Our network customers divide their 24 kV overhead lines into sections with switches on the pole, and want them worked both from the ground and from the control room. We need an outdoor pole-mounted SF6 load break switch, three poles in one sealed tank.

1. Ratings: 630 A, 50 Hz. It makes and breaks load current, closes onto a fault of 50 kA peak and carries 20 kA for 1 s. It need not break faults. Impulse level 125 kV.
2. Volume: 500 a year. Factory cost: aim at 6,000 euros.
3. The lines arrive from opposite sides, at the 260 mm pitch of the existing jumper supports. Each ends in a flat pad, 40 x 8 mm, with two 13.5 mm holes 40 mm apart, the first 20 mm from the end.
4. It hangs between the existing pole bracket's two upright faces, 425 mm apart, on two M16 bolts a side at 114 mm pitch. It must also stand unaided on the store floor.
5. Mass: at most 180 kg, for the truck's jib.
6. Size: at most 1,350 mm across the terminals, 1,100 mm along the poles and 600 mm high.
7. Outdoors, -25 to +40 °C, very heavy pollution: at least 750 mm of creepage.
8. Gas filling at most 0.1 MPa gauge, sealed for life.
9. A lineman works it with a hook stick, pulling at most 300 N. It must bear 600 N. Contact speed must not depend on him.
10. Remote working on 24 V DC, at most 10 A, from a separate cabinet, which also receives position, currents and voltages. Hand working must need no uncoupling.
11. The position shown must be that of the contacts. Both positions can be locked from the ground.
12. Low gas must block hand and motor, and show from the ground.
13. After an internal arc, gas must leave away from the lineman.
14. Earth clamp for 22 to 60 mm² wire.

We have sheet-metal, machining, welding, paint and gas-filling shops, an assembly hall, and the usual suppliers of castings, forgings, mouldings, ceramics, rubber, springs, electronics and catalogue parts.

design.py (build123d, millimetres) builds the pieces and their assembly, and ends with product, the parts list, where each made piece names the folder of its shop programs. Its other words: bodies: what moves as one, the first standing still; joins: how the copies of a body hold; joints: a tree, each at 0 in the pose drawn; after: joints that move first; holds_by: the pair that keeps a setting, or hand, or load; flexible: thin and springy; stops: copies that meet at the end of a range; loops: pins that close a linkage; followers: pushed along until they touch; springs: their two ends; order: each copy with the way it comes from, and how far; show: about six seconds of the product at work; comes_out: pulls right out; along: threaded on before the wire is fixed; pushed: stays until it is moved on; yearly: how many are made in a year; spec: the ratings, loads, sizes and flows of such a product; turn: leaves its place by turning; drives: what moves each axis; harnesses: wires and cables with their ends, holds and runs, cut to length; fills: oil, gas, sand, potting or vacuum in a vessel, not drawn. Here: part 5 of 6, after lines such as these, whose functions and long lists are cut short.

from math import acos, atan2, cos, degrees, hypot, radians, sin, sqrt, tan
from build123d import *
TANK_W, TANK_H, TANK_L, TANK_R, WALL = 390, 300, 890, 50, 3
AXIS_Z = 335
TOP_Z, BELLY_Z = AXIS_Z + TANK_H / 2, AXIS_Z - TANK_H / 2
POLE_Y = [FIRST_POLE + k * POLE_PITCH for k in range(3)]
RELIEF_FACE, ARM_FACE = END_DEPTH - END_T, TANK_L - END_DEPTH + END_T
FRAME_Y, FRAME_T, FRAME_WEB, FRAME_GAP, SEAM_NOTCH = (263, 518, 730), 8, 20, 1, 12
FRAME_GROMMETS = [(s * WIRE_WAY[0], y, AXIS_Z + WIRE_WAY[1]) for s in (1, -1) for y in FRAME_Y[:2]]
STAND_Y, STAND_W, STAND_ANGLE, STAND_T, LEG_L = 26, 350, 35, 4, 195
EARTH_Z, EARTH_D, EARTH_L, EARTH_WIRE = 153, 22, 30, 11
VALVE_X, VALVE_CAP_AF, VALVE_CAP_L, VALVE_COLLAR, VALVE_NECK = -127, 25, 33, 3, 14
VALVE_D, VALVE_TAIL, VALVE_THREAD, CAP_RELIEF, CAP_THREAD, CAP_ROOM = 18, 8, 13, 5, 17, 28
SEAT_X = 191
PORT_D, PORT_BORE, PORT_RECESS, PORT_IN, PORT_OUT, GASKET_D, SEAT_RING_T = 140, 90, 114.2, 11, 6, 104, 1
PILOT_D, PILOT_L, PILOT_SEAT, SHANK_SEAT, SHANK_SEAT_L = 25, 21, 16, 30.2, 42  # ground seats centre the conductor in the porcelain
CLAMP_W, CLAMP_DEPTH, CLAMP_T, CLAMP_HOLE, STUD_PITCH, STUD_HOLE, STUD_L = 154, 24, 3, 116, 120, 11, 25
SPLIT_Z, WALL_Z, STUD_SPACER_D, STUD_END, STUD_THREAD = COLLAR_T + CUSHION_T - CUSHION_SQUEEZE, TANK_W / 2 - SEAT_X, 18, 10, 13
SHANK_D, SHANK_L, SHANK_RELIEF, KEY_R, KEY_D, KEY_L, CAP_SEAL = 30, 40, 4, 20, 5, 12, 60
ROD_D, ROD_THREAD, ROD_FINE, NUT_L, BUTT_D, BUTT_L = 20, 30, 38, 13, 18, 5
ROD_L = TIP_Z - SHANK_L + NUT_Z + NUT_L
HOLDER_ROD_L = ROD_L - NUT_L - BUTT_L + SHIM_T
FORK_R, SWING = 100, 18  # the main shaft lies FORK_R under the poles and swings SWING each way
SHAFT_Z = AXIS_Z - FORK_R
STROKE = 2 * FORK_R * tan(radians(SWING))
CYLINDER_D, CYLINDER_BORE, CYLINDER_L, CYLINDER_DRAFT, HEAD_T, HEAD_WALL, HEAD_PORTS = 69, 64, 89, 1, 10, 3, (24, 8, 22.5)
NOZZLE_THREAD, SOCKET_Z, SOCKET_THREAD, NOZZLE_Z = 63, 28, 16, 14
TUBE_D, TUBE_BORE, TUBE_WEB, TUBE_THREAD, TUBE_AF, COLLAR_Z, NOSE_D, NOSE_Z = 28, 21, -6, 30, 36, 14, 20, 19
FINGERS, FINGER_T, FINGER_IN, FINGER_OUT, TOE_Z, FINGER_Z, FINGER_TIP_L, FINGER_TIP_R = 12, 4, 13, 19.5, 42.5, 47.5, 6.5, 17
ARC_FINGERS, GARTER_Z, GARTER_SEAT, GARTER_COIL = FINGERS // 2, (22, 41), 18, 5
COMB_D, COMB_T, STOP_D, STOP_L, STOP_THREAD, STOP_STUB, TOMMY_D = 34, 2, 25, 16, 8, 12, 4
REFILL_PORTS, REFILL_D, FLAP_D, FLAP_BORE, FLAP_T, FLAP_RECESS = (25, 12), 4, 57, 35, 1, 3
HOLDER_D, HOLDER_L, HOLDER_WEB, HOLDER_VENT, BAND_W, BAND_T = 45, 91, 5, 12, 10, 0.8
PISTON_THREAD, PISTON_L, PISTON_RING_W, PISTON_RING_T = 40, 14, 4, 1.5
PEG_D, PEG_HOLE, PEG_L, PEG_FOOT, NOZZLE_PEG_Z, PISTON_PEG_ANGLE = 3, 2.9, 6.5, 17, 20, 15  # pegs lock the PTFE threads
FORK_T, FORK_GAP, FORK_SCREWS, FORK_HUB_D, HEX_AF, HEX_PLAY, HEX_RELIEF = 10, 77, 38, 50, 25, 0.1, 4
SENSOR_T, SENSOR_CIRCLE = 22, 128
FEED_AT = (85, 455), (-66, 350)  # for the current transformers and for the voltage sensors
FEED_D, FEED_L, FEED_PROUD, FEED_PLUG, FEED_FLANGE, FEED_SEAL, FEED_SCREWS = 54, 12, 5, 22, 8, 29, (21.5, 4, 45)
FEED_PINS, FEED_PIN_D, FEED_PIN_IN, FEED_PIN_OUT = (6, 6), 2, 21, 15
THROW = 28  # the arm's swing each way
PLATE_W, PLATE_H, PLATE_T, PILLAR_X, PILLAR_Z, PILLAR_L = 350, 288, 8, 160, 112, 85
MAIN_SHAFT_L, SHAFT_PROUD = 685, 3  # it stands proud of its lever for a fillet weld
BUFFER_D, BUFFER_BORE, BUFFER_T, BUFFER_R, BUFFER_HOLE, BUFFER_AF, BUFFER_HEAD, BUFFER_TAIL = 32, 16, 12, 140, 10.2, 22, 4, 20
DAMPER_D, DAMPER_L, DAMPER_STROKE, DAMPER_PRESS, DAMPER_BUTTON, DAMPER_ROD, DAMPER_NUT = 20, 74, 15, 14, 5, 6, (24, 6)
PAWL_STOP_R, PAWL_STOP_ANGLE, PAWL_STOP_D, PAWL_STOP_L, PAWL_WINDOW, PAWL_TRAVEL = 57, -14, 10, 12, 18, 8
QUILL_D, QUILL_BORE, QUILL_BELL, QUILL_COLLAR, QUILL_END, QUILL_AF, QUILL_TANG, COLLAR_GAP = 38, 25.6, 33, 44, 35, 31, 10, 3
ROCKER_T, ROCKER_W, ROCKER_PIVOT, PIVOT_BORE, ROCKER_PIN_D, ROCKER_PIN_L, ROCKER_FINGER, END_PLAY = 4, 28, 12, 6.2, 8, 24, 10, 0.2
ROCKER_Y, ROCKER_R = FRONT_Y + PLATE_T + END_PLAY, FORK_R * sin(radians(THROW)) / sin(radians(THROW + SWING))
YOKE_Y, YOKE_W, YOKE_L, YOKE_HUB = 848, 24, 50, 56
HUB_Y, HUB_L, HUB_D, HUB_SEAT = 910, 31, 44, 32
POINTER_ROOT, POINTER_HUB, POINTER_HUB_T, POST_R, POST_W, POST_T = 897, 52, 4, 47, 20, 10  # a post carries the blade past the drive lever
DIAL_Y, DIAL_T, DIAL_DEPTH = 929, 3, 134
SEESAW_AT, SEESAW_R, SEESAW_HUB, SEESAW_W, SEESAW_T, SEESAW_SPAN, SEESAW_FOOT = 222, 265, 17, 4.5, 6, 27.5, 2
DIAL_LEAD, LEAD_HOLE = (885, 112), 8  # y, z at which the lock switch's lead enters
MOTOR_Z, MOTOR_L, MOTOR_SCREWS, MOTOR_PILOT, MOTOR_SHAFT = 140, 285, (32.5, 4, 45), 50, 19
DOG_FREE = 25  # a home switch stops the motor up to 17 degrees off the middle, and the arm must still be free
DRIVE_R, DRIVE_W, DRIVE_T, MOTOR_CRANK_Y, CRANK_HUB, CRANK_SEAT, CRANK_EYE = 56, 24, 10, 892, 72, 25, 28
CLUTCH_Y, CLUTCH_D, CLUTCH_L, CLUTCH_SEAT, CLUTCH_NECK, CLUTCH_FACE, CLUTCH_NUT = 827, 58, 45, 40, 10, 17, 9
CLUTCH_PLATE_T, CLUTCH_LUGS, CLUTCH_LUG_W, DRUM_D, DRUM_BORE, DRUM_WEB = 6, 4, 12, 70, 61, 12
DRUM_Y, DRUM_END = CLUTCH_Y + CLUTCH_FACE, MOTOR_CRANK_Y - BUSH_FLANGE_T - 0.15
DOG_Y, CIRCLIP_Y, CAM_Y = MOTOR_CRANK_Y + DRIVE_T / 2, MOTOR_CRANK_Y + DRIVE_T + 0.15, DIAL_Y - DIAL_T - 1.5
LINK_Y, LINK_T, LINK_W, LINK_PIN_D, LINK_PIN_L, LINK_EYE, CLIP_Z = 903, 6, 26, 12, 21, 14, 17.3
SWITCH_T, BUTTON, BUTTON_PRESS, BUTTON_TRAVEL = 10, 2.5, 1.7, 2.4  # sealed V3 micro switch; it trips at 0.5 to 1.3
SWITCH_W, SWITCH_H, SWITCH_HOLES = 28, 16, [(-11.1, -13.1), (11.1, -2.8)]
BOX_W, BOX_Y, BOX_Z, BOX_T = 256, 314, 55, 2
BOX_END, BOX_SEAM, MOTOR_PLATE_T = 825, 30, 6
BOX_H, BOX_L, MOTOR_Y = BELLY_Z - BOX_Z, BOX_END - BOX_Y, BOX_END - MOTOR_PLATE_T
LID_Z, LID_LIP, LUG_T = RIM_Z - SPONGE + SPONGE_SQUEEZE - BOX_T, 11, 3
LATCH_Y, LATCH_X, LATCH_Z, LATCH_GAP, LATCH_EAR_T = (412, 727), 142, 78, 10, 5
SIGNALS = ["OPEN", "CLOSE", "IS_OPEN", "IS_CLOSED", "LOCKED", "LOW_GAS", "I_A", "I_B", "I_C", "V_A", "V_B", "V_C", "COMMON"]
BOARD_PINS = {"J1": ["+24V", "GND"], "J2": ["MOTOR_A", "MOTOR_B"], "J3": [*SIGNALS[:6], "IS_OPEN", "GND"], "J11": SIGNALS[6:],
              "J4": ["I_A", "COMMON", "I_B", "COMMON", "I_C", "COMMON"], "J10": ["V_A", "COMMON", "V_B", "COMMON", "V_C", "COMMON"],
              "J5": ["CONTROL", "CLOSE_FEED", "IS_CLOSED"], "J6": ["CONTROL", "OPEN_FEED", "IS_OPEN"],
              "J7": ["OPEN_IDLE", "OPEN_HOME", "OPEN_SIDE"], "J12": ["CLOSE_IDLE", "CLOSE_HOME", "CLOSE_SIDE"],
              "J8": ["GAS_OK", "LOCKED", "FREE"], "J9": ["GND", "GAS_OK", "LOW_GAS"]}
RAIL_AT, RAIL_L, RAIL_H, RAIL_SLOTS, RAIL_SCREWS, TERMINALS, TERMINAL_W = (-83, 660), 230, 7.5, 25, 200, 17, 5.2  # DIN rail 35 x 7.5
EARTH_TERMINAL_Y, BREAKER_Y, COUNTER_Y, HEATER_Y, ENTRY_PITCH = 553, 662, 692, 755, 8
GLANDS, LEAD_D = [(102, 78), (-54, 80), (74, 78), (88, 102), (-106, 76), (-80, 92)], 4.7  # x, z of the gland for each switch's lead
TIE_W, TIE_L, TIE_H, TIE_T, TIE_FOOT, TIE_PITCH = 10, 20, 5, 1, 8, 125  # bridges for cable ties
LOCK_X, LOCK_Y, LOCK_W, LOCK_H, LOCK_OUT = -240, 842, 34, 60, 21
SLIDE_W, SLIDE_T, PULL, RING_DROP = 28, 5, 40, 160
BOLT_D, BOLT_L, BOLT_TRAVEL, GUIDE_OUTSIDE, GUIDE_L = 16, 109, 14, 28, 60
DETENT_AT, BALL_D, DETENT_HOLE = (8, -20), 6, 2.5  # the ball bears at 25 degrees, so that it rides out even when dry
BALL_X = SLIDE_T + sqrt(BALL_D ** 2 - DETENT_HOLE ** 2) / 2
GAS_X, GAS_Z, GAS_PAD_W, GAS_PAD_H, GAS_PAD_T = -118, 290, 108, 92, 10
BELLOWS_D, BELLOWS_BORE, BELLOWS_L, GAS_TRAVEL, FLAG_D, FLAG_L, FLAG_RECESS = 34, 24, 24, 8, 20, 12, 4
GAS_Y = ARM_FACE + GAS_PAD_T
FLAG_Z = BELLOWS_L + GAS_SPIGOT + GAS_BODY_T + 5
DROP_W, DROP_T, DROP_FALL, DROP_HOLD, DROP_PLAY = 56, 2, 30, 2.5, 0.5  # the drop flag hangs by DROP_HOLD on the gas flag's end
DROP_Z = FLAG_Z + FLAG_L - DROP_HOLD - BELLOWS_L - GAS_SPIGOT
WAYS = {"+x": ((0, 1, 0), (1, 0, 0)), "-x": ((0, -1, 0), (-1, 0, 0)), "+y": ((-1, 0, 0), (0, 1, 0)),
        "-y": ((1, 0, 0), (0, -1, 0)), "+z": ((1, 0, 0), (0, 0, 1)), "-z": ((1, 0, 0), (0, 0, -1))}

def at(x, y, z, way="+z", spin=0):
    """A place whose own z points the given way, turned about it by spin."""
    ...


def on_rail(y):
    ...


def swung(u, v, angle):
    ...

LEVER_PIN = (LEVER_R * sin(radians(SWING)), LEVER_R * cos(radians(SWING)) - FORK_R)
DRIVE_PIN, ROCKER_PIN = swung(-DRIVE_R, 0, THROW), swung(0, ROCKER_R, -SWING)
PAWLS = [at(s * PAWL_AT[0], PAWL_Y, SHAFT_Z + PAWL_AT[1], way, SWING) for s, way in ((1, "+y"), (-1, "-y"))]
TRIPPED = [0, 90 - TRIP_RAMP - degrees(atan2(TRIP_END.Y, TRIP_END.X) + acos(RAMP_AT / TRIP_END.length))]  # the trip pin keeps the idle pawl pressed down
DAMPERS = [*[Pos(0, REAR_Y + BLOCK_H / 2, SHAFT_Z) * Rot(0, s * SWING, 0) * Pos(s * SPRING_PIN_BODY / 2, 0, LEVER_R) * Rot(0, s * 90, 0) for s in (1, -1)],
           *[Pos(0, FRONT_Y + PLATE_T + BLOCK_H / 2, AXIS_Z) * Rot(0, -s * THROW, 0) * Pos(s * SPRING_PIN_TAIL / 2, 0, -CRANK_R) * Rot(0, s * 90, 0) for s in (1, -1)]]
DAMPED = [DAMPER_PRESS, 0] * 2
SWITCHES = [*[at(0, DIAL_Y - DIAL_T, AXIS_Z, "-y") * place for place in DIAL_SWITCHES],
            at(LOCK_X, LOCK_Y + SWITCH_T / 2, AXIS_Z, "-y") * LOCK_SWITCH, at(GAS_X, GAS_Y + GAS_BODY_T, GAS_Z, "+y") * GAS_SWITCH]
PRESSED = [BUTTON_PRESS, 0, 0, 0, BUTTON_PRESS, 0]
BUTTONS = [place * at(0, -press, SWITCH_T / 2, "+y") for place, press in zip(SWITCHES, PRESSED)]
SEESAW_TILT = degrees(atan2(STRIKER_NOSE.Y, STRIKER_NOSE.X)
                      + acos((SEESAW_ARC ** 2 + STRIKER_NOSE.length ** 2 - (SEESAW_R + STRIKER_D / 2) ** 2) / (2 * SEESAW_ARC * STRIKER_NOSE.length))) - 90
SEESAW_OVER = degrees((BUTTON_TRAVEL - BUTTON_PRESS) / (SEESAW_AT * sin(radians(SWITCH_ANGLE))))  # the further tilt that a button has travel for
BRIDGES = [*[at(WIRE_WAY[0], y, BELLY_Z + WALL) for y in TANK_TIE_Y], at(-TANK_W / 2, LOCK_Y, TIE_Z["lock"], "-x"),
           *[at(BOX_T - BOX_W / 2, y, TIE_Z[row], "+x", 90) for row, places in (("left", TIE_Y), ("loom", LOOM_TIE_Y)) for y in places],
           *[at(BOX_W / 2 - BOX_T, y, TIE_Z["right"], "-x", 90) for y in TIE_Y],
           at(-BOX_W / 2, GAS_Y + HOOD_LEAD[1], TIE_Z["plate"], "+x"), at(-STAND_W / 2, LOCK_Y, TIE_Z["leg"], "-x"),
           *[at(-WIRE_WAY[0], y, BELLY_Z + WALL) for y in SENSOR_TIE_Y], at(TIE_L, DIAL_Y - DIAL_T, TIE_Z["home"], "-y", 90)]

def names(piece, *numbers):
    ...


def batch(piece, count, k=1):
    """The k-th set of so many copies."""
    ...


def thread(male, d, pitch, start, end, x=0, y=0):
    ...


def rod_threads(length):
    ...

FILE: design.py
def made(material, finish, *pieces, **more):
    return {name: {"folder": name.lower().replace(" ", "_"), "material": material, "finish": finish, **more} for name in pieces}


def stock(what, *pieces, finish="stainless steel"):
    return {name: {"bought": what, "material": "stainless steel 304", "finish": finish} for name in pieces}


def o_ring(size, *pieces):
    return {name: {"bought": f"ORING {size}", "material": "rubber EPDM", "finish": "black rubber"} for name in pieces}


def joined(how, base, *others):
    return [[other, base, how] for other in others]


def scene(seconds, motor, arm, shaft, **more):
    return {"move": {"lost motion": arm - motor, "arm": arm, "main shaft": shaft, **{name.replace("_", " "): v for name, v in more.items()}}, "seconds": seconds}


def put(what, way, travel=60):
    return {"put": [what] if isinstance(what, str) else what, "from": list(WAYS[way][1] if way in WAYS else way), "travel": travel}


def led(what, *path):
    return {"put": [what] if isinstance(what, str) else what, "path": [list(move) for move in path]}


def group(name, first, *steps):
    return {"group": name, "steps": [{"put": [first] if isinstance(first, str) else first}, *steps]}


def fit_switch(k, way):
    return [put([f"Switch case-{k}", f"Switch button-{k}"], way, 150), put(batch("Switch screw", 2, k), way, 150)]


def fit_dampers(*numbers):
    return [put(names("Damper block", *numbers), "+y"),
            *[put(what, tuple(DAMPERS[k - 1].z_axis.direction), 130) for k in numbers for what in ([f"Damper case-{k}", f"Damper rod-{k}"], f"Damper nut-{k}")]]


def fit_fingers(k):
    """Every second finger has its tip brazed on; all go into the comb from the side."""
    tips, steps = batch("Finger tip", ARC_FINGERS, k), []
    for n, finger in enumerate(batch("Contact finger", FINGERS, k)):
        way = (0, *swung(1, 0, 360 * n / FINGERS))
        steps += [put(finger, way, 20)] if n % 2 else [group(f"arcing finger {k}.{n}", finger, put(tips[n // 2], "+x")), put(f"@arcing finger {k}.{n}", way, 20)]
    return steps


def fit_sensors(k):
    """Each pole's sensors go in through the nearer open end."""
    out = (0, -100 - POLE_Y[k - 1] if k < 3 else TANK_L + 100 - POLE_Y[k - 1], 0)
    return [led(f"Current transformer-{k}", (-100, 0, 0), (0, 0, 25), out), led(batch("Sensor screw", 2, k), (-80, 0, 0), out),
            led(f"Voltage sensor-{k}", (100, 0, 0), (0, 0, 25), out), led(batch("Sensor screw", 2, k + 3), (80, 0, 0), out)]


def fit_pole(k):
    """A sleeve and a fork are set to a gauge on the main shaft and screwed fast, and the moving contact is laid in the fork."""
    return [put(f"Shaft sleeve-{k}", "-y", MAIN_SHAFT_L), put(f"Set screw-{k + 3}", SET_WAY),
            group(f"fork {k}", f"Fork hub-{k}", put(f"Fork-{2 * k - 1}", "-y"), put(batch("Fork screw", 2, 2 * k - 1), "-y"),
                  put(f"Fork-{2 * k}", "+y"), put(batch("Fork screw", 2, 2 * k), "+y")),
            put(f"@fork {k}", "-y", MAIN_SHAFT_L), put(f"Set screw-{k}", SET_WAY),
            group(f"puffer {k}", f"Contact tube-{k}", put(f"Finger comb-{k}", "+x"), put(f"Finger stop-{k}", "+x"), *fit_fingers(k),
                  {"put": batch("Garter spring", 2, k), "in_place": "opened"},
                  put(f"Puffer cylinder-{k}", "-x", 130), put(f"Nozzle-{k}", "+x"), put(f"Peg-{k}", "+z")),
            put(f"@puffer {k}", FORK_WAY)]


def fit_rear_plate(k):
    """It comes in beside the output lever and is pushed in behind its hub."""
    return [group(f"rear plate {k}", f"Rear plate-{k}", *fit_dampers(k), put(f"Buffer-{k}", "+y"), put(f"Buffer stud-{k}", "+y"), put(f"Buffer nut-{k}", "-y")),
            led(f"@rear plate {k}", (12 if k == 1 else -12, 0, 0), (0, 200, 0))]


def fit_bushing(k):
    out, inward, s = ("+x", "-x", 1) if k <= 3 else ("-x", "+x", -1)
    washers = [put(f"{washer}-{k}", inward, 90) for washer in ("End washer", "Thrust washer", "Disc spring")]
    if k <= 3:
        core = [group(f"rod {k}", f"Contact rod-{k}", put(f"Arcing tip-{k}", inward)), put(f"@rod {k}", inward, 400),
                *washers, put(f"Contact nut-{k}", inward, 110)]
    else:
        core = [put(f"Holder rod-{k - 3}", inward, 400), *washers, put(f"Holder shim-{k - 3}", inward, 90),
                group(f"holder {k}", f"Contact holder-{k - 3}", {"put": [f"Contact band-{k - 3}"], "in_place": "opened"},
                      put(f"Piston-{k - 3}", inward), put(f"Peg-{k}", (0, *swung(1, 0, PISTON_PEG_ANGLE))),
                      {"put": [f"Piston seal-{k - 3}"], "in_place": "opened"}, put(f"Refill flap-{k - 3}", inward)), put(f"@holder {k}", inward)]
    rings = [step for n, way in ((2 * k - 1, "+z"), (2 * k, "-z")) for step in (
        group(f"split plate {n}", f"Split plate-{n}", put(f"Cushion-{n}", inward)),
        {**put(f"@split plate {n}", way, 100), "aside": {f"Clamp plate-{k}": [s * 22, 0, 0]}})]
    return [group(f"bushing {k}", f"Insulator-{k}", put(f"Clamp plate-{k}", inward, 120), *rings,
                  group(f"terminal {k}", f"Terminal-{k}", put(batch("Key pin", 2, k), inward), put(f"Terminal seal-{k}", inward)),
                  put(f"@terminal {k}", out), *core),
            put(f"Port gasket-{k}", out), put(f"Seat ring-{k}", out), put(batch("Port stud", 4, k), out),
            put(f"@bushing {k}", out, 240), put(batch("Port washer", 4, k), out), put(batch("Port nut", 4, k), out), put(f"Shroud-{k}", out, 120)]


def wire_end(on, by, place, pins=()):
    """The wires leave along the place's z; pins are points in its plane."""
    spots = {str(k): list((place * Pos(*pin)).position) for k, pin in enumerate(pins, 1)}
    return {"on": on, "by": by, "at": list(place.position), "out": list(place.z_axis.direction), **({"pins": spots} if pins else {})}


def plug(ref, **more):
    return {"board": "Relay board-1", "ref": ref, **more}


def entries(on, device, y, side, count=1, pitch=ENTRY_PITCH):
    """Push-in entries of a device on the rail, on its side toward the motor (1) or the wall (-1)."""
    _, length, shoulder, nose, _ = device
    return wire_end(on, "spring", on_rail(y) * Pos(side * (length + nose) / 4, 0, shoulder), [(0, ((count - 1) / 2 - k) * pitch) for k in range(count)])


def tie(k, bundle, side=0):
    """A tie on a bridge. Leads that share one lie side by side."""
    place = BRIDGES[k - 1] * Pos(side * (bundle + 0.2), 5 * side, TIE_H + bundle / 2)
    return {"tie": f"Tie bridge-{k}", "at": list(place.position), "along": list(place.y_axis.direction)}


def held(ties, bundle, run):
    return {**{f"t{n}": tie(n, bundle, side) for n, side in ties.items()}, **{name: hold for name, hold in GROMMETS.items() if name in run}}


def sensor_leads(k, ties, *run):
    """The two leads of a current transformer (1 to 3) or the coax of a voltage sensor (4 to 6), with crimped sockets for their pins of a feedthrough."""
    side, pole = divmod(k - 1, 3)
    sensor, nets = ("Current transformer", "Voltage sensor")[side], BOARD_PINS[("J4", "J10")[side]][2 * pole:]
    pins = [Vector(x, -y) for x, y in FEED_CIRCLE[2 * pole:2 * pole + 2]]
    middle, outlet = (pins[0] + pins[1]) / 2, at((1 - 2 * side) * (SEAT_X - PORT_IN - SENSOR_T / 2), POLE_Y[pole], AXIS_Z - PORT_D / 2 - 6, "-z")
    coax = {"kind": "RG316 coax", "d": COAX_D, "from": "ring", "to": "feed", "cores": [[nets[0], "1", "1", "white", 0.01], [nets[1], "2", "2", "black", 0.01]]}
    wires = [[nets[n], f"ring.{n + 1}", f"feed.{n + 1}", f"1 mm2 PTFE {PHASE_COLOURS[2 * pole + n]}", 0.01] for n in (0, 1)]
    return {"name": f"{sensor} {pole + 1} leads", "after": f"Sensor screw-{2 * k}",
            "ends": {"ring": wire_end(f"{sensor}-{pole + 1}", "lead", outlet),
                     "feed": wire_end(f"Feed pin-{6 * side + (3, 1, 5)[pole]}", "bullet", at(*FEED_AT[side], FEED_Z + FEED_PIN_IN) * Pos(middle),
                                      [tuple(pin - middle) for pin in pins])},
            "holds": held(ties, COAX_D if side else 3.6, run), "runs": [["ring", *run, "feed"]], **({"cables": [coax]} if side else {"wires": wires})}


def feed_wires(name, side, board, length, mm2, amps):
    """Six wires from a feedthrough to the board."""
    return {"name": name, "after": "Plate screw-5",
            "ends": {"feed": wire_end(f"Feed pin-{6 * side + 1}", "bullet", at(*FEED_AT[side], FEED_Z - FEED_PIN_OUT, "-z"), FEED_CIRCLE), "board": board},
            "runs": [["feed", length, "board"]],
            "wires": [[net, f"feed.{k + 1}", f"board.{k + 1}", f"{mm2} mm2 PTFE {PHASE_COLOURS[k]}", amps] for k, net in enumerate(BOARD_PINS[board["ref"]])]}


def switch_lead(k, way, ties, *run):
    """The lead that is moulded into a micro switch; it is threaded through its gland, and then gets its plug."""
    outlet = {"+x": (SWITCH_W / 2, -SWITCH_H / 2), "-x": (-SWITCH_W / 2, -SWITCH_H / 2), "-y": (0, -SWITCH_H)}[way]
    (x, z), ref = GLANDS[k - 1], SWITCH_PLUGS[k - 1]
    cores = [[net, str(n), str(n), colour, 0.1] for n, (net, colour) in enumerate(zip(BOARD_PINS[ref], ("black", "grey", "blue")), 1)]
    return {"name": f"{SWITCH_NAMES[k - 1].capitalize()} lead", "after": "Socket nut-4",
            "ends": {"switch": wire_end(f"Switch case-{k}", "lead", SWITCHES[k - 1] * at(*outlet, SWITCH_T / 2, way)),
                     "board": plug(ref, fitted_in_place=True, keyed=f"coding pins, pattern {k}")},
            "holds": {"gland": {"by": f"Gland-{k}", "at": [x, BOX_END + 7, z], "along": [0, 1, 0]}, **held(ties, LEAD_D, run)},
            "runs": [["switch", *run, "board"]], "cables": [{"kind": "3x0.34 cable", "d": LEAD_D, "from": "switch", "to": "board", "cores": cores}]}


def along_wall(bridges):
    """From tie to tie, just taut."""
    return [step for k in bridges for step in (TIE_PITCH + 1, f"t{k}")][1:]


def branch(x, y, z, along=(0, 1, 0)):
    return {"at": [x, y, z], "along": list(along)}


GREY, STEEL, SILVER = "#c6cacc paint", "stainless steel", "silver"
FORK_WAY = (sin(radians(SWING)), 0, cos(radians(SWING)))
SET_WAY = (-FORK_WAY[2], 0, FORK_WAY[0])
POINTER_WAY = (sin(radians(THROW)), 0, -cos(radians(THROW)))
POLES, FOUR, SIX = range(1, 4), range(1, 5), range(1, 7)
LATCHES = [(s, y) for s in (1, -1) for y in LATCH_Y]
SWITCH_NAMES = ["closed switch", "open switch", "home switch", "second home switch", "lock switch", "gas switch"]
SWITCH_PLUGS = ["J5", "J6", "J7", "J12", "J8", "J9"]
PAWL_NAMES = ["closed pawl", "open pawl"]
DETENT = [LOCK_X - LOCK_OUT + BALL_X, LOCK_Y + DETENT_AT[0], AXIS_Z + DETENT_AT[1]]
TERMINAL_NETS = [*SIGNALS, "HEAT", "HEAT_RETURN", "GND", "BATTERY"]
LOOM_PINS = [*[f"signals.{k + 1}" for k in range(6)], *[f"measures.{k + 1}" for k in range(7)], "heater.1", "heater.2", "supply.2", "line.1"]
WIRES = {**{net: ("0.5 mm2 blue", 0.1) for net in SIGNALS[:6]}, **{net: ("0.5 mm2 white", 0.1) for net in SIGNALS[6:]}, "HEAT": ("0.75 mm2 silicone brown", 0.7),
         "HEAT_RETURN": ("0.75 mm2 silicone grey", 0.7), "GND": ("1.5 mm2 black", 6.5), "BATTERY": ("1.5 mm2 red", 6.5), "PE": ("1.5 mm2 green-yellow", 0)}
ROW_Y = EARTH_TERMINAL_Y + (TERMINALS + 1) / 2 * TERMINAL_W
FEED_Z, FEED_CIRCLE = BELLY_Z - FEED_PROUD, [swung(FEED_PINS[0], 0, 360 * (2 - k) / FEED_PINS[1]) for k in range(FEED_PINS[1])]
LEFT_WALL, RIGHT_WALL = (6, 7, 8), (11, 12, 13)
GROMMETS = {"grommet": {"by": "Plate grommet-1", "at": [-(BOX_W + DIAL_T) / 2, *DIAL_LEAD], "along": [1, 0, 0]},
            **{f"g{k}": {"by": f"Frame grommet-{k}", "at": [x, y + FRAME_T / 2, z], "along": [0, 1, 0]} for k, (x, y, z) in enumerate(FRAME_GROMMETS, 1)}}
ROUND_LEG = [-STAND_W / 2 - 8, TANK_L - STAND_Y + 4, DIAL_LEAD[1] + 10]  # the lock switch's lead keeps off the leg's corner
PAST_STRIKER = [[s * 77, DIAL_Y - 28, 127] for s in (1, -1)]  # the position switches' leads turn away from the striker's path
PHASE_COLOURS, COAX_D = ("brown", "blue", "black", "blue", "grey", "blue"), 2.5
DAMPER_NAMES = [f"{what} {way} damper" for what in ("shaft", "arm") for way in ("closing", "opening")]
DAMPER = "hydraulic shock absorber M20 x 1.5, stroke 15, 59 J, hermetically sealed by a rolling diaphragm"
MOTOR = "DC gear motor 24 V 150 W with planetary gearbox 308:1, 100 N m, overload cut-off at 12 A"
CLUTCH = "rustproof friction slip clutch 58 x 45, keyed bore 19, set to 90 N m"

product = {
    "name": "Pole-mounted SF6 load break switch, 24 kV 630 A",
    "yearly": 500,
    "pieces": {
        **made("stainless steel 304L", GREY, "Shell", "Relief end", "Arm end", "Port ring", "Relief boss", "Seal boss", "Seal housing", "Gas pad"),
        **made("stainless steel 304L", GREY, "Valve boss", threads=[thread(True, 18, 1.5, VALVE_COLLAR + 3, VALVE_COLLAR + VALVE_NECK)]),
        **made("stainless steel 304L", STEEL, "Long rib", "Short rib", "End bar", "Feedthrough boss"),
        **made("stainless steel 304L", STEEL, "Frame", threads=[thread(False, 8, 1.25, 0, FRAME_T, i * PILLAR_X, j * PILLAR_Z) for i in (-1, 1) for j in (-1, 1)]),
        **made("stainless steel 304", GREY, "Hanger", "Handle", "Left leg", "Right leg", "Foot bar", "Clamp plate", "Arm", "Arm eye",
               "Arm hub", "Drive lever", "Indicator plate", "Bush collar", "Box wall", "Socket wall", "Box rim", "Loom bar", "Motor plate", "Lid", "Lid lug", "Latch ear",
               "Lock block", "Bolt guide", "Lock cover", "Cover side", "Gas hood", "Stud spacer"),
        **made("stainless steel 304", GREY, "Valve cap", threads=[thread(False, 18, 1.5, CAP_RELIEF, VALVE_NECK + 3)]),
        **made("stainless steel 304", GREY, "Earth boss", threads=[thread(False, 12, 1.75, 0, EARTH_L)]),
        **made("aluminium 5052-H32", "white paint", "Pointer", "Pointer hub"), **made("aluminium 6061-T6", "white paint", "Pointer post"),
        **made("aluminium 6061-T6", "aluminium", "Fork hub", "Striker"), **made("acetal (POM)", "black plastic", "Seesaw"),
        **made("aluminium 5052-H32", "#c0281e paint", "Drop flag"), **made("aluminium 1050-H14", GREY, "Relief cover"),
        **made("stainless steel 304", STEEL, "Disc ring", "Cover spacer", "Split plate", "Main shaft", "Output lever", "Input crank", "Input shaft",
               "Crank pin", "Lever pin", "Sieve cage", "Rocker", "Yoke", "Motor crank", "Link pin", "Link", "Plate boss", "Lock bolt", "Lock slide", "Gas body"),
        **made("stainless steel 420", STEEL, "Gas plunger", threads=[thread(True, 6, 1, FLAG_Z + 2, FLAG_Z + FLAG_L)]),
        **made("stainless steel 316", STEEL, "Bellows"),
        **made("stainless steel 304", STEEL, "Crank shaft", "Clutch plate", "Seesaw pivot", "Flag post"),
        **made("mild steel S235", "zinc steel", "Front plate", "Rear plate", "Damper block", "Bearing boss"),
        **made("galvanised steel DX51D", "zinc steel", "Mounting plate"),
        **made("steel C45", "blackened steel", "Pawl"),
        **made("free-cutting steel 11SMnPb30", "zinc steel", "Buffer stud", threads=[thread(True, 10, 1.5, -2, -BUFFER_TAIL)]),
        **made("free-cutting steel 11SMnPb30", "zinc steel", "Pillar", threads=[thread(True, 8, 1.25, -3, -PLATE_T - FRAME_T - 1)]),
        **made("spring steel", "blackened steel", "Toggle spring"),
        **made("stainless steel 304", STEEL, "Gas spring", "Detent spring", "Pawl spring"),
        **made("bronze CuSn12", "bronze", "Shaft sleeve", "Rocker pivot", "Pawl pivot", "Spring sheave"),
        **made("bronze CuSn12", "bronze", "Quill", threads=[thread(True, QUILL_END, 1.5, POINTER_ROOT + 1.5 - YOKE_Y, HUB_Y - END_PLAY - YOKE_Y)]),
        **made("porcelain", "#e6e9ee plastic", "Insulator"),
        **made("copper ETP", "tin", "Terminal", threads=[thread(False, 16, 2, -SHANK_L, ROD_THREAD - SHANK_L)]),
        **made("copper ETP", SILVER, "Contact rod", threads=rod_threads(ROD_L)), **made("copper ETP", SILVER, "Holder rod", threads=rod_threads(HOLDER_ROD_L)),
        **made("aluminium 6061-T6", "aluminium", "Contact nut", threads=[thread(False, ROD_D, 1.5, -PILOT_L, NUT_L - 1)]),
        **made("copper ETP", SILVER, "Contact holder", threads=[thread(False, ROD_D, 1.5, -PILOT_L, 2.5 - BUTT_L),
                                                              thread(True, PISTON_THREAD, 1.5, HOLDER_L - PISTON_L + 3, HOLDER_L - FLAP_RECESS)]),
        **made("copper CuCr1Zr", SILVER, "Contact tube",
               threads=[thread(True, TUBE_THREAD, 1.5, 0, HEAD_T - 2), thread(False, STOP_THREAD, 1.25, NOSE_Z, NOSE_Z - STOP_STUB - 1)]),
        **made("copper CuCr1Zr", SILVER, "Contact finger"), **made("stainless steel 304", STEEL, "Finger comb"),
        **made("stainless steel 303", STEEL, "Finger stop", threads=[thread(True, STOP_THREAD, 1.25, -COMB_T, -STOP_STUB)]),
        **made("tungsten-copper contact", "bronze", "Arcing tip", "Finger tip"),
        **made("acetal (POM)", "#e8e0c8 plastic", "Puffer cylinder",  # unfilled, as arced SF6 etches glass
               threads=[thread(False, TUBE_THREAD, 1.5, 0, HEAD_T), thread(False, NOZZLE_THREAD, 1.5, SOCKET_Z - SOCKET_THREAD, SOCKET_Z)]),
        **made("PTFE", "white plastic", "Piston", threads=[thread(False, PISTON_THREAD, 1.5, 0, PISTON_L - FLAP_RECESS)]),
        **made("PTFE", "white plastic", "Nozzle", threads=[thread(True, NOZZLE_THREAD, 1.5, NOZZLE_Z, SOCKET_Z - 4.15)]),
        **made("acetal (POM)", "#c0281e plastic", "Gas flag", threads=[thread(False, 6, 1, 0, FLAG_L)]),
        **made("G10 laminate", "#9aa860 plastic", "Fork"),
        **made("cast epoxy", "#7a3a22 plastic", "Feedthrough"), **made("brass C360", "tin", "Feed pin"),
        **made("aluminium 1050-H14", "aluminium", "End washer"), **made("PET", "white plastic", "Seat ring"), **made("acetal (POM)", "white plastic", "Peg"),
        **made("rubber EPDM", "black rubber", "Port gasket", "Cushion", "Refill flap"), **made("foam", "black rubber", "Lid gasket"),
        **made("rubber PU", "#c98a2b plastic", "Buffer"), **made("rubber silicone", "#8a9196 plastic", "Shroud"),
        **made("FR4", "green plastic", "Relay board"),

        **stock("ISO7089 M10", "Port washer", finish=GREY), **stock("ISO4032 M10", "Port nut", finish=GREY), **stock("ISO4032 M10", "Buffer nut"),
        **stock("ISO4017 M12x30", "Earth bolt"), **stock("ISO4032 M12", "Earth nut"), **stock("ISO4032 M4", "Socket nut"),
        **stock("ISO4017 M8x25", "Arm bolt", finish=GREY), **stock("ISO7089 M8", "Arm washer", finish=GREY),
        **stock("ISO4017 M8x20", "Pillar bolt"), **stock("ISO7089 M8", "Pillar washer"), **stock("ISO4026 M8x12", "Set screw"),
        **stock("ISO4017 M6x16", "Disc bolt"), **stock("ISO4017 M6x12", "Indicator bolt", "Lock screw", "Pivot bolt"), **stock("ISO4017 M5x10", "Hood bolt"),
        **stock("ISO4762 M6x16", "Motor screw"), **stock("ISO4762 M5x30", "Sensor screw"), **stock("ISO4762 M5x20", "Fork screw", "Gas screw"),
        **stock("ISO4762 M4x16", "Feed screw"), **stock("ISO7089 M4", "Feed washer"), **stock("ISO7089 M3", "Striker washer"), **stock("ISO7045 M3x10", "Striker screw"),
        **stock("ISO4762 M5x16", "Housing screw"), **stock("ISO4017 M8x16", "Pawl bolt"), **stock("DIN6799 8", "Roller clip"),
        **stock("thick washer DIN 7349, 5.3 x 15 x 2", "Housing washer"), **stock("large washer ISO 7093, 8.4 x 24 x 2", "Pawl washer"),
        **stock("grooved pin with neck DIN 1469, 4 x 12", "Pawl anchor"), **stock("grooved pin with neck DIN 1469, 4 x 20", "Plate anchor"),
        **stock("ISO7045 M5x16", "Cover screw", finish=GREY), **stock("ISO7045 M5x10", "Plate screw"), **stock("ISO7045 M5x8", "Cage screw", "Rail screw"),
        **stock("ISO7045 M4x10", "Socket screw"), **stock("ISO7045 M3x14", "Switch screw"), **stock("ISO7045 M3x6", "Board screw"),
        **{name: {"bought": f"coiled pin ISO 8748 {size}", "material": "stainless spring steel 301", "finish": STEEL}
           for name, size in (("Latch pin", "8 x 20"), ("Key pin", "5 x 12"), ("Pawl stop", "10 x 12"))},
        **stock("DIN6799 9", "Link clip"), **stock("DIN6799 12", "Eye clip"), **stock("DIN315 M8", "Wing nut"), **stock("BALL 6", "Detent ball"),
        **stock("ISO2338 8x24", "Rocker pin"), **stock("large washer ISO 7093, 6.4 x 18 x 1.6", "Pivot washer"), **stock("ISO4026 M6x8", "Coupling screw"),
        **stock("ISO2338 6x28", "Lock pin"), **stock("ISO2338 10x22", "Dog pin"), **stock("ISO7045 M4x12", "Seesaw screw"), **stock("ISO7045 M4x25", "Flag screw"),
        **stock("large washer ISO 7093, 4.3 x 12 x 1", "Seesaw washer", "Flag washer"),
        **stock("CLINCH M6", "Wall nut"), **stock("CLINCH M5", "Rail nut"), **stock("STANDOFF M3x10", "Standoff"),
        **o_ring("71x3", "Disc seal"), **o_ring("18x1.5", "Cap seal"), **o_ring("26x3", "Feedthrough seal"), **o_ring("57x3", "Terminal seal"),
        **o_ring("55x3", "Housing seal"), **o_ring("24.5x3.5", "Shaft seal"), **o_ring("37.5x3.5", "Quill seal"), **o_ring("40x3", "Gas seal"),
        "Port stud": {"bought": "stud DIN 938 M10 x 25", "material": "stainless steel 304", "finish": GREY,
                      "threads": [thread(True, 10, 1.5, 0, -STUD_END), thread(True, 10, 1.5, 5, STUD_L)]},
        "Circlip": {"bought": f"circlip DIN 471 {CRANK_SEAT}", "material": "stainless spring steel 301", "finish": STEEL, "flexible": True},
        "Quill nut": {"bought": "slotted round nut DIN 981 KM 7, M35 x 1.5", "material": "stainless steel 304", "finish": STEEL, "threads": [thread(False, QUILL_END, 1.5, 0, 8)]},
        "Input bush": {"bought": "PTFE-lined flanged plain bush ISO 3547, 25 x 28 x 11.5", "material": "steel DC01", "finish": "tin"},
        "Nose bush": {"bought": "PTFE-lined plain bush ISO 3547, 25 x 28 x 15", "material": "steel DC01", "finish": "tin"},
        "Latch roller": {"bought": "hardened and ground bush DIN 179 A, 10 x 15 x 12", "material": "bearing steel 100Cr6", "finish": "steel"},
        "Trip pin": {"bought": "hardened dowel pin ISO 8734, 12 x 16", "material": "bearing steel 100Cr6", "finish": "steel"},
        "Piston seal": {"bought": "PTFE piston ring 64 x 61 x 4, scarf-cut", "material": "PTFE", "finish": "white plastic", "flexible": True},
        **{name: {"bought": f"self-lubricating polymer plain bush {size}", "material": "PA6-GF30", "finish": "#3b332e plastic"}
           for name, size in (("Crank bush", "12 x 14 x 6, flanged"), ("Crank bearing", "25 x 28 x 11.5, flanged"), ("Link bearing", "12 x 14 x 6"))},
        "Tie bridge": {"bought": "weld-on cable tie saddle 36 x 10", "material": "stainless steel 304", "finish": GREY},
        "Gland": {"bought": "GLAND M12", "finish": "black plastic"},
        "Vent plug": {"bought": "membrane vent plug M12 x 1.5, IP68", "material": "PA6", "finish": "black plastic", "threads": [thread(True, 12, 1.5, 0, -8)]},
        "Socket gasket": {"bought": "flange gasket for the socket, 50 x 50 x 1", "material": "rubber EPDM", "finish": "black rubber"},
        "End stop": {"bought": "DIN rail end stop, clip-on", "material": "PA6 V0", "finish": "grey plastic", "grams": 5},
        **{name: {"bought": f"rubber grommet, {size}", "material": "rubber EPDM", "finish": "black rubber"}
           for name, size in (("Frame grommet", "hole 12, panel 8, bore 4"), ("Hood grommet", "hole 8, panel 2, bore 5"), ("Plate grommet", "hole 8, panel 3, bore 5"))},
        "Swing bolt": {"bought": "eye bolt DIN 444 M8 x 55", "material": "stainless steel 304", "finish": STEEL, "threads": [thread(True, 8, 1.25, -25, -55)]},
        "Bursting disc": {"bought": "cross-scored reverse-buckling bursting disc ISO 4126-2, bore 60, lot-tested to 0.20 MPa +-5%, proof against vacuum",
                          "material": "stainless steel 316", "finish": STEEL},
        "Fill valve": {"bought": "SF6 check valve M10 x 1, with face seal", "material": "brass CW617N", "finish": "brass", "grams": 14, "threads": [thread(True, 10, 1, 0, -10)]},
        "Current transformer": {"bought": "cast-resin low-power ring current transformer IEC 61869-10, 600 A to 0.225 V, its burden cast in, with leads",
                                "material": "cast epoxy", "finish": "#7a3a22 plastic", "grams": 800},
        "Voltage sensor": {"bought": "cast-resin capacitive voltage sensor ring 3 pF, with surge arrester and coax lead", "material": "cast epoxy",
                           "finish": "#33363a plastic", "grams": 330},
        "Damper case": {"bought": DAMPER, "material": "steel C45", "finish": "blackened steel", "grams": 140, "threads": [thread(True, DAMPER_D, 1.5, 0, DAMPER_L)]},
        "Damper rod": {"bought": DAMPER, "material": "stainless steel 420", "finish": "chrome", "grams": 10},
        "Damper nut": {"bought": "thin lock nut M20 x 1.5, 24 across flats", "material": "steel C45", "finish": "blackened steel",
                       "threads": [thread(False, DAMPER_D, 1.5, 0, DAMPER_NUT[1])]},
        "Contact band": {"bought": "louvred spring contact band 28 x 10, 800 A, silver plated", "material": "beryllium copper", "finish": SILVER, "grams": 2, "flexible": True},
        "Thrust washer": {"bought": "support washer 25.4 x 50 x 2.5, hardened", "material": "stainless steel 420", "finish": STEEL},
        "Holder shim": {"bought": "shim rings DIN 988, 25 x 35, pack of 1", "material": "stainless spring steel 301", "finish": STEEL},
        "Disc spring": {"bought": "disc spring DIN 2093, 50 x 25.4 x 2.5", "material": "stainless spring steel 301", "finish": STEEL},
        "Garter spring": {"bought": "garter spring 26 x 5, wire 0.9, stretched to 36: 40 N", "material": "stainless spring steel 301", "finish": STEEL, "grams": 7},
        "Sieve bag": {"bought": "molecular sieve 13X in a felt bag, 130 g", "material": "felt", "finish": "#d9cfb4 plastic", "grams": 135},
        "Motor case": {"bought": MOTOR, "finish": "dark grey paint", "grams": 6350,
                       "threads": [thread(False, 6, 1, 0, -12, hole.position.X, hole.position.Y) for hole in PolarLocations(*MOTOR_SCREWS)]},
        "Motor shaft": {"bought": MOTOR, "material": "alloy steel 42CrMo4", "finish": "steel", "grams": 150},
        "Clutch hub": {"bought": CLUTCH, "material": "stainless steel 304", "finish": STEEL, "grams": 380,
                       "threads": [thread(True, CLUTCH_SEAT, 1.5, CLUTCH_FACE + CLUTCH_PLATE_T, CLUTCH_L),
                                   {"male": False, "d": 6, "pitch": 1, "from": [0, -CLUTCH_SEAT / 2, CLUTCH_NECK / 2], "to": [0, -MOTOR_SHAFT / 2, CLUTCH_NECK / 2]}]},
        "Clutch nut": {"bought": CLUTCH, "material": "stainless steel 304", "finish": STEEL, "grams": 170,
                       "threads": [thread(False, CLUTCH_SEAT, 1.5, 0, CLUTCH_L - CLUTCH_FACE - CLUTCH_PLATE_T)]},
        "Switch case": {"bought": "sealed micro switch V3 250 V 5 A, with leads", "finish": "black plastic", "grams": 12},
        "Switch button": {"bought": "sealed micro switch V3 250 V 5 A, with leads", "finish": "#c0281e plastic", "grams": 0.3},
        "Rail": {"bought": "DIN rail 35 x 7.5 x 230, slotted", "material": "galvanised steel DX51D", "finish": "zinc steel"},
        "Terminal block": {"bought": "DIN rail terminal 2.5 mm2 24 A, push-in, clip-on", "material": "PA6 V0", "finish": "grey plastic", "grams": 7},
        "Earth terminal": {"bought": "DIN rail earth terminal 2.5 mm2 with a metal foot, push-in, clip-on", "material": "PA6 V0", "finish": "#9bbf2e plastic", "grams": 13},
        "Breaker": {"bought": "plug-in thermal circuit breaker 32 V DC 10 A in its push-in base terminal, clip-on", "material": "PA6 V0", "finish": "white plastic", "grams": 30},
        "Counter": {"bought": "impulse counter 24 V 1 W, clip-on", "material": "PA6 V0", "finish": "grey plastic", "grams": 75},
        "Heater": {"bought": "self-limiting PTC enclosure heater 24 V 15 W with thermostat and thermal fuse, clip-on",
                   "material": "aluminium 6063-T6", "finish": "aluminium", "grams": 150},
        "Socket": {"bought": "circular flange socket, inlet for the 24 V DC supply and signals, 19 pins 13 A, IP67", "material": "aluminium A380", "finish": "#55583f paint", "grams": 85},
    },

    "bodies": {
        "tank": ["Shell-1"],
        "arm": ["Input shaft-1", "Input crank-1", "Crank pin-1", "Trip pin-1", "Spring sheave-1", "Eye clip-1", "Arm hub-1", "Arm-1", *batch("Arm eye", 2), "Drive lever-1",
                "Link pin-1", "Link clip-1", "Arm washer-1", "Arm bolt-1"],
        "rocker": ["Rocker-1", "Rocker pin-1"],
        "seesaw": ["Seesaw-1"],
        "pointer": ["Quill-1", "Yoke-1", "Quill nut-1", "Pointer hub-1", "Pointer post-1", "Pointer-1", "Striker-1",
                    *batch("Striker washer", 2), *batch("Striker screw", 2), *batch("Shaft seal", 2)],
        "main shaft": ["Main shaft-1", "Output lever-1", "Lever pin-1", "Spring sheave-2", "Eye clip-2", *batch("Shaft sleeve", 3), *batch("Fork hub", 3), *batch("Fork", 6),
                       *batch("Fork screw", 12), *batch("Set screw", 6), "Latch roller-1", "Roller clip-1"],
        **{f"contact {k}": [f"Puffer cylinder-{k}", f"Contact tube-{k}", f"Finger comb-{k}", f"Finger stop-{k}", f"Nozzle-{k}", f"Peg-{k}", *batch("Garter spring", 2, k),
                            *batch("Contact finger", FINGERS, k), *batch("Finger tip", ARC_FINGERS, k)] for k in POLES},
        **{name: [f"Damper rod-{k}"] for k, name in enumerate(DAMPER_NAMES, 1)},
        "motor shaft": ["Motor shaft-1", "Clutch hub-1", "Clutch nut-1", "Coupling screw-1"],
        "crank shaft": ["Crank shaft-1", "Clutch plate-1", *batch("Dog pin", 2), "Circlip-1"],
        "motor crank": ["Motor crank-1", "Crank bearing-1", "Link pin-2", "Link clip-2"],
        "link": ["Link-1", *batch("Link bearing", 2)],
        **{name: [f"Pawl-{k}", f"Pawl anchor-{k}"] for k, name in enumerate(PAWL_NAMES, 1)},
        "lock slide": ["Lock slide-1", "Lock pin-2"],
        "lock bolt": ["Lock bolt-1", "Lock pin-1"],
        "detent": ["Detent ball-1"],
        "gas plunger": ["Gas plunger-1", "Gas flag-1"],
        "drop flag": ["Drop flag-1"],
        "lid": ["Lid-1", "Lid gasket-1", *batch("Lid lug", 4)],
        **{f"swing bolt {k}": [f"Swing bolt-{k}"] for k in FOUR},
        **{f"wing nut {k}": [f"Wing nut-{k}"] for k in FOUR},
        **{name: [f"Switch button-{k}"] for k, name in enumerate(SWITCH_NAMES, 1)},
    },
    "joins": [
        # Contacts, bearings, pawls and O-rings get a PFPE grease that arced SF6 does not attack; the manual lock's slide, bolt and ball get a waterproof one
        # TIG welds, gas-tight round the tank; the gas pad is sealed from inside, round its port
        *joined("weld", "Shell-1", "Relief end-1", "Arm end-1", *batch("Frame", 3), *batch("Port ring", 6), *batch("Stud spacer", 24), *batch("Hanger", 2), *batch("Handle", 4),
                *batch("Left leg", 2), *batch("Right leg", 2), *batch("Feedthrough boss", 2), "Box wall-1", "Socket wall-1", "Motor plate-1", *batch("Plate boss", 5),
                "Lock block-1", *batch("Tie bridge", 5), *names("Tie bridge", 16, 17, 18), *batch("Long rib", 4), *batch("Short rib", 2)),
        *joined("weld", "Frame-1", *batch("Long rib", 4)), *joined("weld", "Frame-2", *batch("Long rib", 2, 2), *batch("Short rib", 2)),
        *joined("weld", "Frame-3", *batch("Short rib", 2)),
        *joined("weld", "Box wall-1", *batch("Tie bridge", 5, 2)), *joined("weld", "Socket wall-1", "Loom bar-1", *names("Tie bridge", 11, 12, 13)),
        *joined("weld", "Indicator plate-1", "Bush collar-1", *names("Tie bridge", 14, 19)), ["Tie bridge-15", "Right leg-2", "weld"],
        *[[f"{leg}-{k}", f"Foot bar-{k}", "weld"] for leg in ("Left leg", "Right leg") for k in (1, 2)],
        ["Earth boss-1", "Left leg-1", "weld"], ["Bolt guide-1", "Lock block-1", "weld"], ["Cover side-1", "Lock cover-1", "weld"],
        *joined("weld", "Relief end-1", "Relief boss-1", "Valve boss-1", *batch("End bar", 2)),
        *joined("weld", "Arm end-1", "Seal boss-1", "Gas pad-1", *batch("End bar", 2, 2)),
        *joined("weld", "Box wall-1", "Socket wall-1", "Motor plate-1", *batch("Latch ear", 4, 2)), *joined("weld", "Socket wall-1", "Motor plate-1", *batch("Latch ear", 4)),
        *joined("weld", "Box rim-1", "Box wall-1", "Socket wall-1", "Motor plate-1"), *joined("weld", "Lid-1", *batch("Lid lug", 4)),
        *[[f"Damper block-{k}", f"Rear plate-{k}", "weld"] for k in (1, 2)], *joined("weld", "Front plate-1", "Bearing boss-1", *batch("Damper block", 2, 2)),
        *joined("weld", "Output lever-1", "Main shaft-1", "Lever pin-1"), *joined("weld", "Input crank-1", "Input shaft-1", "Crank pin-1"),
        *joined("weld", "Arm hub-1", "Arm-1", "Drive lever-1"), *joined("weld", "Arm-1", *batch("Arm eye", 2)), ["Rocker pin-1", "Rocker-1", "weld"],
        ["Link pin-1", "Drive lever-1", "weld"], ["Link pin-2", "Motor crank-1", "weld"], *joined("weld", "Pointer post-1", "Pointer hub-1", "Pointer-1"),
        ["Bellows-1", "Gas body-1", "solder"],
        *[[f"Arcing tip-{k}", f"Contact rod-{k}", "solder"] for k in POLES],
        *[[f"Finger tip-{n + 1}", f"Contact finger-{2 * n + 1}", "solder"] for n in range(3 * ARC_FINGERS)],
        *[[pin, f"Terminal-{k}", "press"] for k in SIX for pin in batch("Key pin", 2, k)],
        *[[f"Feedthrough-{k}", pin, "overmould"] for k in (1, 2) for pin in batch("Feed pin", 6, k)],
        *[[f"Cushion-{k}", f"Split plate-{k}", "glue"] for k in range(1, 13)], ["Lid gasket-1", "Lid-1", "glue"],
        *[[f"Shroud-{k}", f"{piece}-{k}", "glue"] for k in SIX for piece in ("Terminal", "Insulator")],
        *joined("press", "Bearing boss-1", "Input bush-1", "Nose bush-1"), ["Trip pin-1", "Input crank-1", "press"],
        *joined("press", "Front plate-1", *batch("Pawl stop", 2), *batch("Plate anchor", 2)), *[[f"Pawl anchor-{k}", f"Pawl-{k}", "press"] for k in (1, 2)],
        *[[f"Peg-{k + n}", f"{piece}-{k}", "press"] for k in POLES for n, piece in ((0, "Puffer cylinder"), (0, "Nozzle"), (3, "Piston"), (3, "Contact holder"))],
        ["Crank bush-1", "Indicator plate-1", "press"], ["Crank bearing-1", "Motor crank-1", "press"], *joined("press", "Crank shaft-1", *batch("Dog pin", 2)),
        ["Lock pin-1", "Lock bolt-1", "press"], ["Lock pin-2", "Lock slide-1", "press"], *joined("press", "Link-1", *batch("Link bearing", 2)),
        *[[f"Latch pin-{k}", ear, "press"] for k in FOUR for ear in batch("Latch ear", 2, k)],
        *joined("press", "Socket wall-1", *batch("Wall nut", 2)), *joined("press", "Box wall-1", *batch("Wall nut", 2, 2)),
        *joined("press", "Mounting plate-1", *batch("Standoff", 6), *batch("Rail nut", 2)),
        *joined("clamp", "Rail-1", *batch("End stop", 2), "Earth terminal-1", *batch("Terminal block", TERMINALS), "Breaker-1", "Counter-1", "Heater-1"),
    ],
    "joints": [
        # Dead centre lies at 32 degrees of the arm either way. At 50 the trip pin frees the pawl, and the spring throws the main shaft over
        {"name": "arm", "type": "hinge", "on": "tank", "moves": "arm", "at": [0, ARM_FACE, AXIS_Z], "axis": [0, 1, 0], "range": [0, 2 * THROW],
         "after": {"main shaft": 0}},
        {"name": "main shaft", "type": "hinge", "on": "tank", "moves": "main shaft", "at": [0, FRAME_Y[1], SHAFT_Z], "axis": [0, -1, 0], "range": [0, 2 * SWING],
         "after": {"arm": 2 * THROW}},
        *[{"name": f"contact {k}", "type": "slide", "on": "tank", "moves": f"contact {k}", "at": [STROKE / 2, POLE_Y[k - 1], AXIS_Z], "axis": [-1, 0, 0]} for k in POLES],
        *[{"name": name, "type": "hinge", "on": "tank", "moves": name, "at": list(pawl.position), "axis": list(-pawl.z_axis.direction), "range": [-a, PAWL_TRAVEL - a]}
          for name, pawl, a in zip(PAWL_NAMES, PAWLS, TRIPPED)],
        {"name": "rocker", "type": "hinge", "on": "tank", "moves": "rocker", "at": [0, ROCKER_Y + ROCKER_T / 2, SHAFT_Z], "axis": [0, -1, 0]},
        {"name": "pointer", "type": "hinge", "on": "tank", "moves": "pointer", "at": [0, ARM_FACE, AXIS_Z], "axis": [0, 1, 0]},
        {"name": "seesaw", "type": "hinge", "on": "tank", "moves": "seesaw", "at": [0, DIAL_Y - DIAL_T - SWITCH_T / 2, AXIS_Z - SEESAW_AT], "axis": [0, 1, 0],
         "range": [-SEESAW_OVER, 2 * SEESAW_TILT + SEESAW_OVER]},
        {"name": "motor crank", "type": "hinge", "on": "tank", "moves": "motor crank", "at": [0, DOG_Y, MOTOR_Z], "axis": [0, 1, 0]},
        {"name": "lost motion", "type": "hinge", "on": "motor crank", "moves": "crank shaft", "at": [0, DOG_Y, MOTOR_Z], "axis": [0, -1, 0],
         "range": [-DOG_FREE, 2 * THROW + DOG_FREE]},
        {"name": "clutch", "type": "hinge", "on": "crank shaft", "moves": "motor shaft", "at": [0, DRUM_Y + CLUTCH_PLATE_T / 2, MOTOR_Z], "axis": [0, 1, 0],
         "holds_by": ["Clutch nut-1", "Clutch plate-1"]},
        {"name": "link", "type": "hinge", "on": "motor crank", "moves": "link", "at": [DRIVE_PIN[0], LINK_Y + LINK_T / 2, MOTOR_Z + DRIVE_PIN[1]], "axis": [0, 1, 0]},
        {"name": "manual lock", "type": "slide", "on": "tank", "moves": "lock slide", "at": [LOCK_X - LOCK_OUT, LOCK_Y, AXIS_Z], "axis": [0, 0, -1], "range": [0, PULL],
         "holds_by": ["Detent ball-1", "Lock slide-1"]},
        {"name": "lock bolt", "type": "slide", "on": "tank", "moves": "lock bolt", "at": [LOCK_X, LOCK_Y, AXIS_Z], "axis": [0, 1, 0]},
        {"name": "detent", "type": "slide", "on": "tank", "moves": "detent", "at": DETENT, "axis": [1, 0, 0], "range": [0, 1]},
        {"name": "gas lock", "type": "slide", "on": "tank", "moves": "gas plunger", "at": [GAS_X, GAS_Y, GAS_Z], "axis": [0, -1, 0], "range": [0, GAS_TRAVEL],
         "holds_by": "load"},  # the gas's pressure
        {"name": "drop flag", "type": "slide", "on": "tank", "moves": "drop flag", "at": [GAS_X, GAS_Y + DROP_Z + DROP_T / 2, GAS_Z], "axis": [0, 0, -1],
         "range": [-DROP_PLAY, DROP_FALL], "after": {"gas lock": GAS_TRAVEL}, "holds_by": ["Gas flag-1", "Drop flag-1"]},
        *[{"name": name, "type": "slide", "on": "tank", "moves": name, "at": list(place.position), "axis": list(-place.z_axis.direction), "range": [-press, BUTTON_TRAVEL - press]}
          for name, place, press in zip(SWITCH_NAMES, BUTTONS, PRESSED)],
        *[{"name": name, "type": "slide", "on": "tank", "moves": name, "at": list(place.position), "axis": list(place.z_axis.direction),
           "range": [-press, DAMPER_STROKE - press]} for name, place, press in zip(DAMPER_NAMES, DAMPERS, DAMPED)],
        *[{"name": f"swing bolt {k}", "type": "hinge", "on": "tank", "moves": f"swing bolt {k}", "at": [s * LATCH_X, y, LATCH_Z], "axis": [0, -s, 0], "range": [0, 180],
           "holds_by": "hand", "after": {f"wing nut {k}": 720}} for k, (s, y) in enumerate(LATCHES, 1)],
        *[{"name": f"wing nut {k}", "type": "screw", "on": f"swing bolt {k}", "moves": f"wing nut {k}", "at": [s * LATCH_X, y, LID_Z - LUG_T], "axis": [0, 0, -1],
           "pitch": 1.25, "range": [0, 6600], "comes_out": True} for k, (s, y) in enumerate(LATCHES, 1)],
        {"name": "lid", "type": "slide", "on": "tank", "moves": "lid", "at": [0, BOX_Y + BOX_L / 2, LID_Z], "axis": [0, 0, -1], "range": [0, LID_LIP], "comes_out": True,
         "after": {**{f"wing nut {k}": 720 for k in FOUR}, **{f"swing bolt {k}": 90 for k in FOUR}}, "holds_by": ["Wing nut-1", "Lid lug-1"]},
    ],
    "stops": [
        *[{"joint": "arm", "at": a, "between": ["Crank pin-1", "Front plate-1"]} for a in (0, 2 * THROW)],
        *[{"joint": "lost motion", "at": a, "between": ["Dog pin-1", "Motor crank-1"]} for a in (-DOG_FREE, 2 * THROW + DOG_FREE)],
        *[{"joint": "main shaft", "at": a, "between": ["Output lever-1", f"Buffer-{k}"]} for k, a in ((1, 0), (2, 2 * SWING))],
        *[{"joint": "seesaw", "at": a, "between": ["Seesaw-1", f"Switch case-{k}"]} for k, a in ((1, -SEESAW_OVER), (2, 2 * SEESAW_TILT + SEESAW_OVER))],
        *[{"joint": name, "at": a - TRIPPED[k - 1], "between": [f"Pawl-{k}", f"Pawl stop-{k}"]} for k, name in enumerate(PAWL_NAMES, 1) for a in (0, PAWL_TRAVEL)],
        *[{"joint": "manual lock", "at": a, "between": ["Lock slide-1", "Lock pin-1"]} for a in (0, PULL)],
        {"joint": "lid", "at": 0, "between": ["Lid lug-1", "Latch ear-1"]},
        {"joint": "gas lock", "at": 0, "between": ["Gas plunger-1", "Gas body-1"]},
        {"joint": "gas lock", "at": GAS_TRAVEL, "between": ["Gas plunger-1", "Front plate-1"]},
        *[{"joint": "drop flag", "at": a, "between": ["Drop flag-1", f"Flag post-{k}"]} for k, a in ((2, -DROP_PLAY), (1, DROP_FALL))],
    ],
    "loops": [
        *[{"between": ["main shaft", f"contact {k}"], "type": "slot", "at": [STROKE / 2, POLE_Y[k - 1] + (FORK_GAP + FORK_T) / 2, AXIS_Z], "axis": [0, 1, 0], "along": FORK_WAY}
          for k in POLES],
        {"between": ["rocker", "main shaft"], "type": "slot", "at": [LEVER_PIN[0], ROCKER_Y + ROCKER_T / 2, AXIS_Z + LEVER_PIN[1]], "axis": [0, 1, 0], "along": FORK_WAY},
        {"between": ["pointer", "rocker"], "type": "slot", "at": [ROCKER_PIN[0], YOKE_Y + ROCKER_T / 2, SHAFT_Z + ROCKER_PIN[1]], "axis": [0, 1, 0], "along": POINTER_WAY},
        {"between": ["link", "arm"], "at": [DRIVE_PIN[0], LINK_Y + LINK_T / 2, AXIS_Z + DRIVE_PIN[1]], "axis": [0, 1, 0]},
        {"between": ["lock slide", "lock bolt"], "type": "slot", "at": [LOCK_X - LOCK_OUT + SLIDE_T / 2, LOCK_Y - BOLT_TRAVEL / 2, AXIS_Z], "axis": [1, 0, 0],
         "along": [0, BOLT_TRAVEL, PULL]},
    ],
    "followers": [
        {"joint": "detent", "between": ["Detent ball-1", "Lock slide-1"], "toward": -1},
        *[{"joint": name, "between": [f"Damper rod-{k}", "Lever pin-1" if k < 3 else "Crank pin-1"], "toward": -1} for k, name in enumerate(DAMPER_NAMES, 1)],
        *[{"joint": name, "between": [f"Pawl-{k}", "Trip pin-1", "Latch roller-1"], "toward": -1} for k, name in enumerate(PAWL_NAMES, 1)],
        {"joint": "seesaw", "between": ["Seesaw-1", "Striker-1"], "pushed": True},
        *[{"joint": name, "between": [f"Switch button-{k}", cam], "toward": -1}
          for k, (name, cam) in enumerate(zip(SWITCH_NAMES, ("Seesaw-1", "Seesaw-1", "Crank shaft-1", "Crank shaft-1", "Lock pin-2", "Gas flag-1")), 1)],
    ],
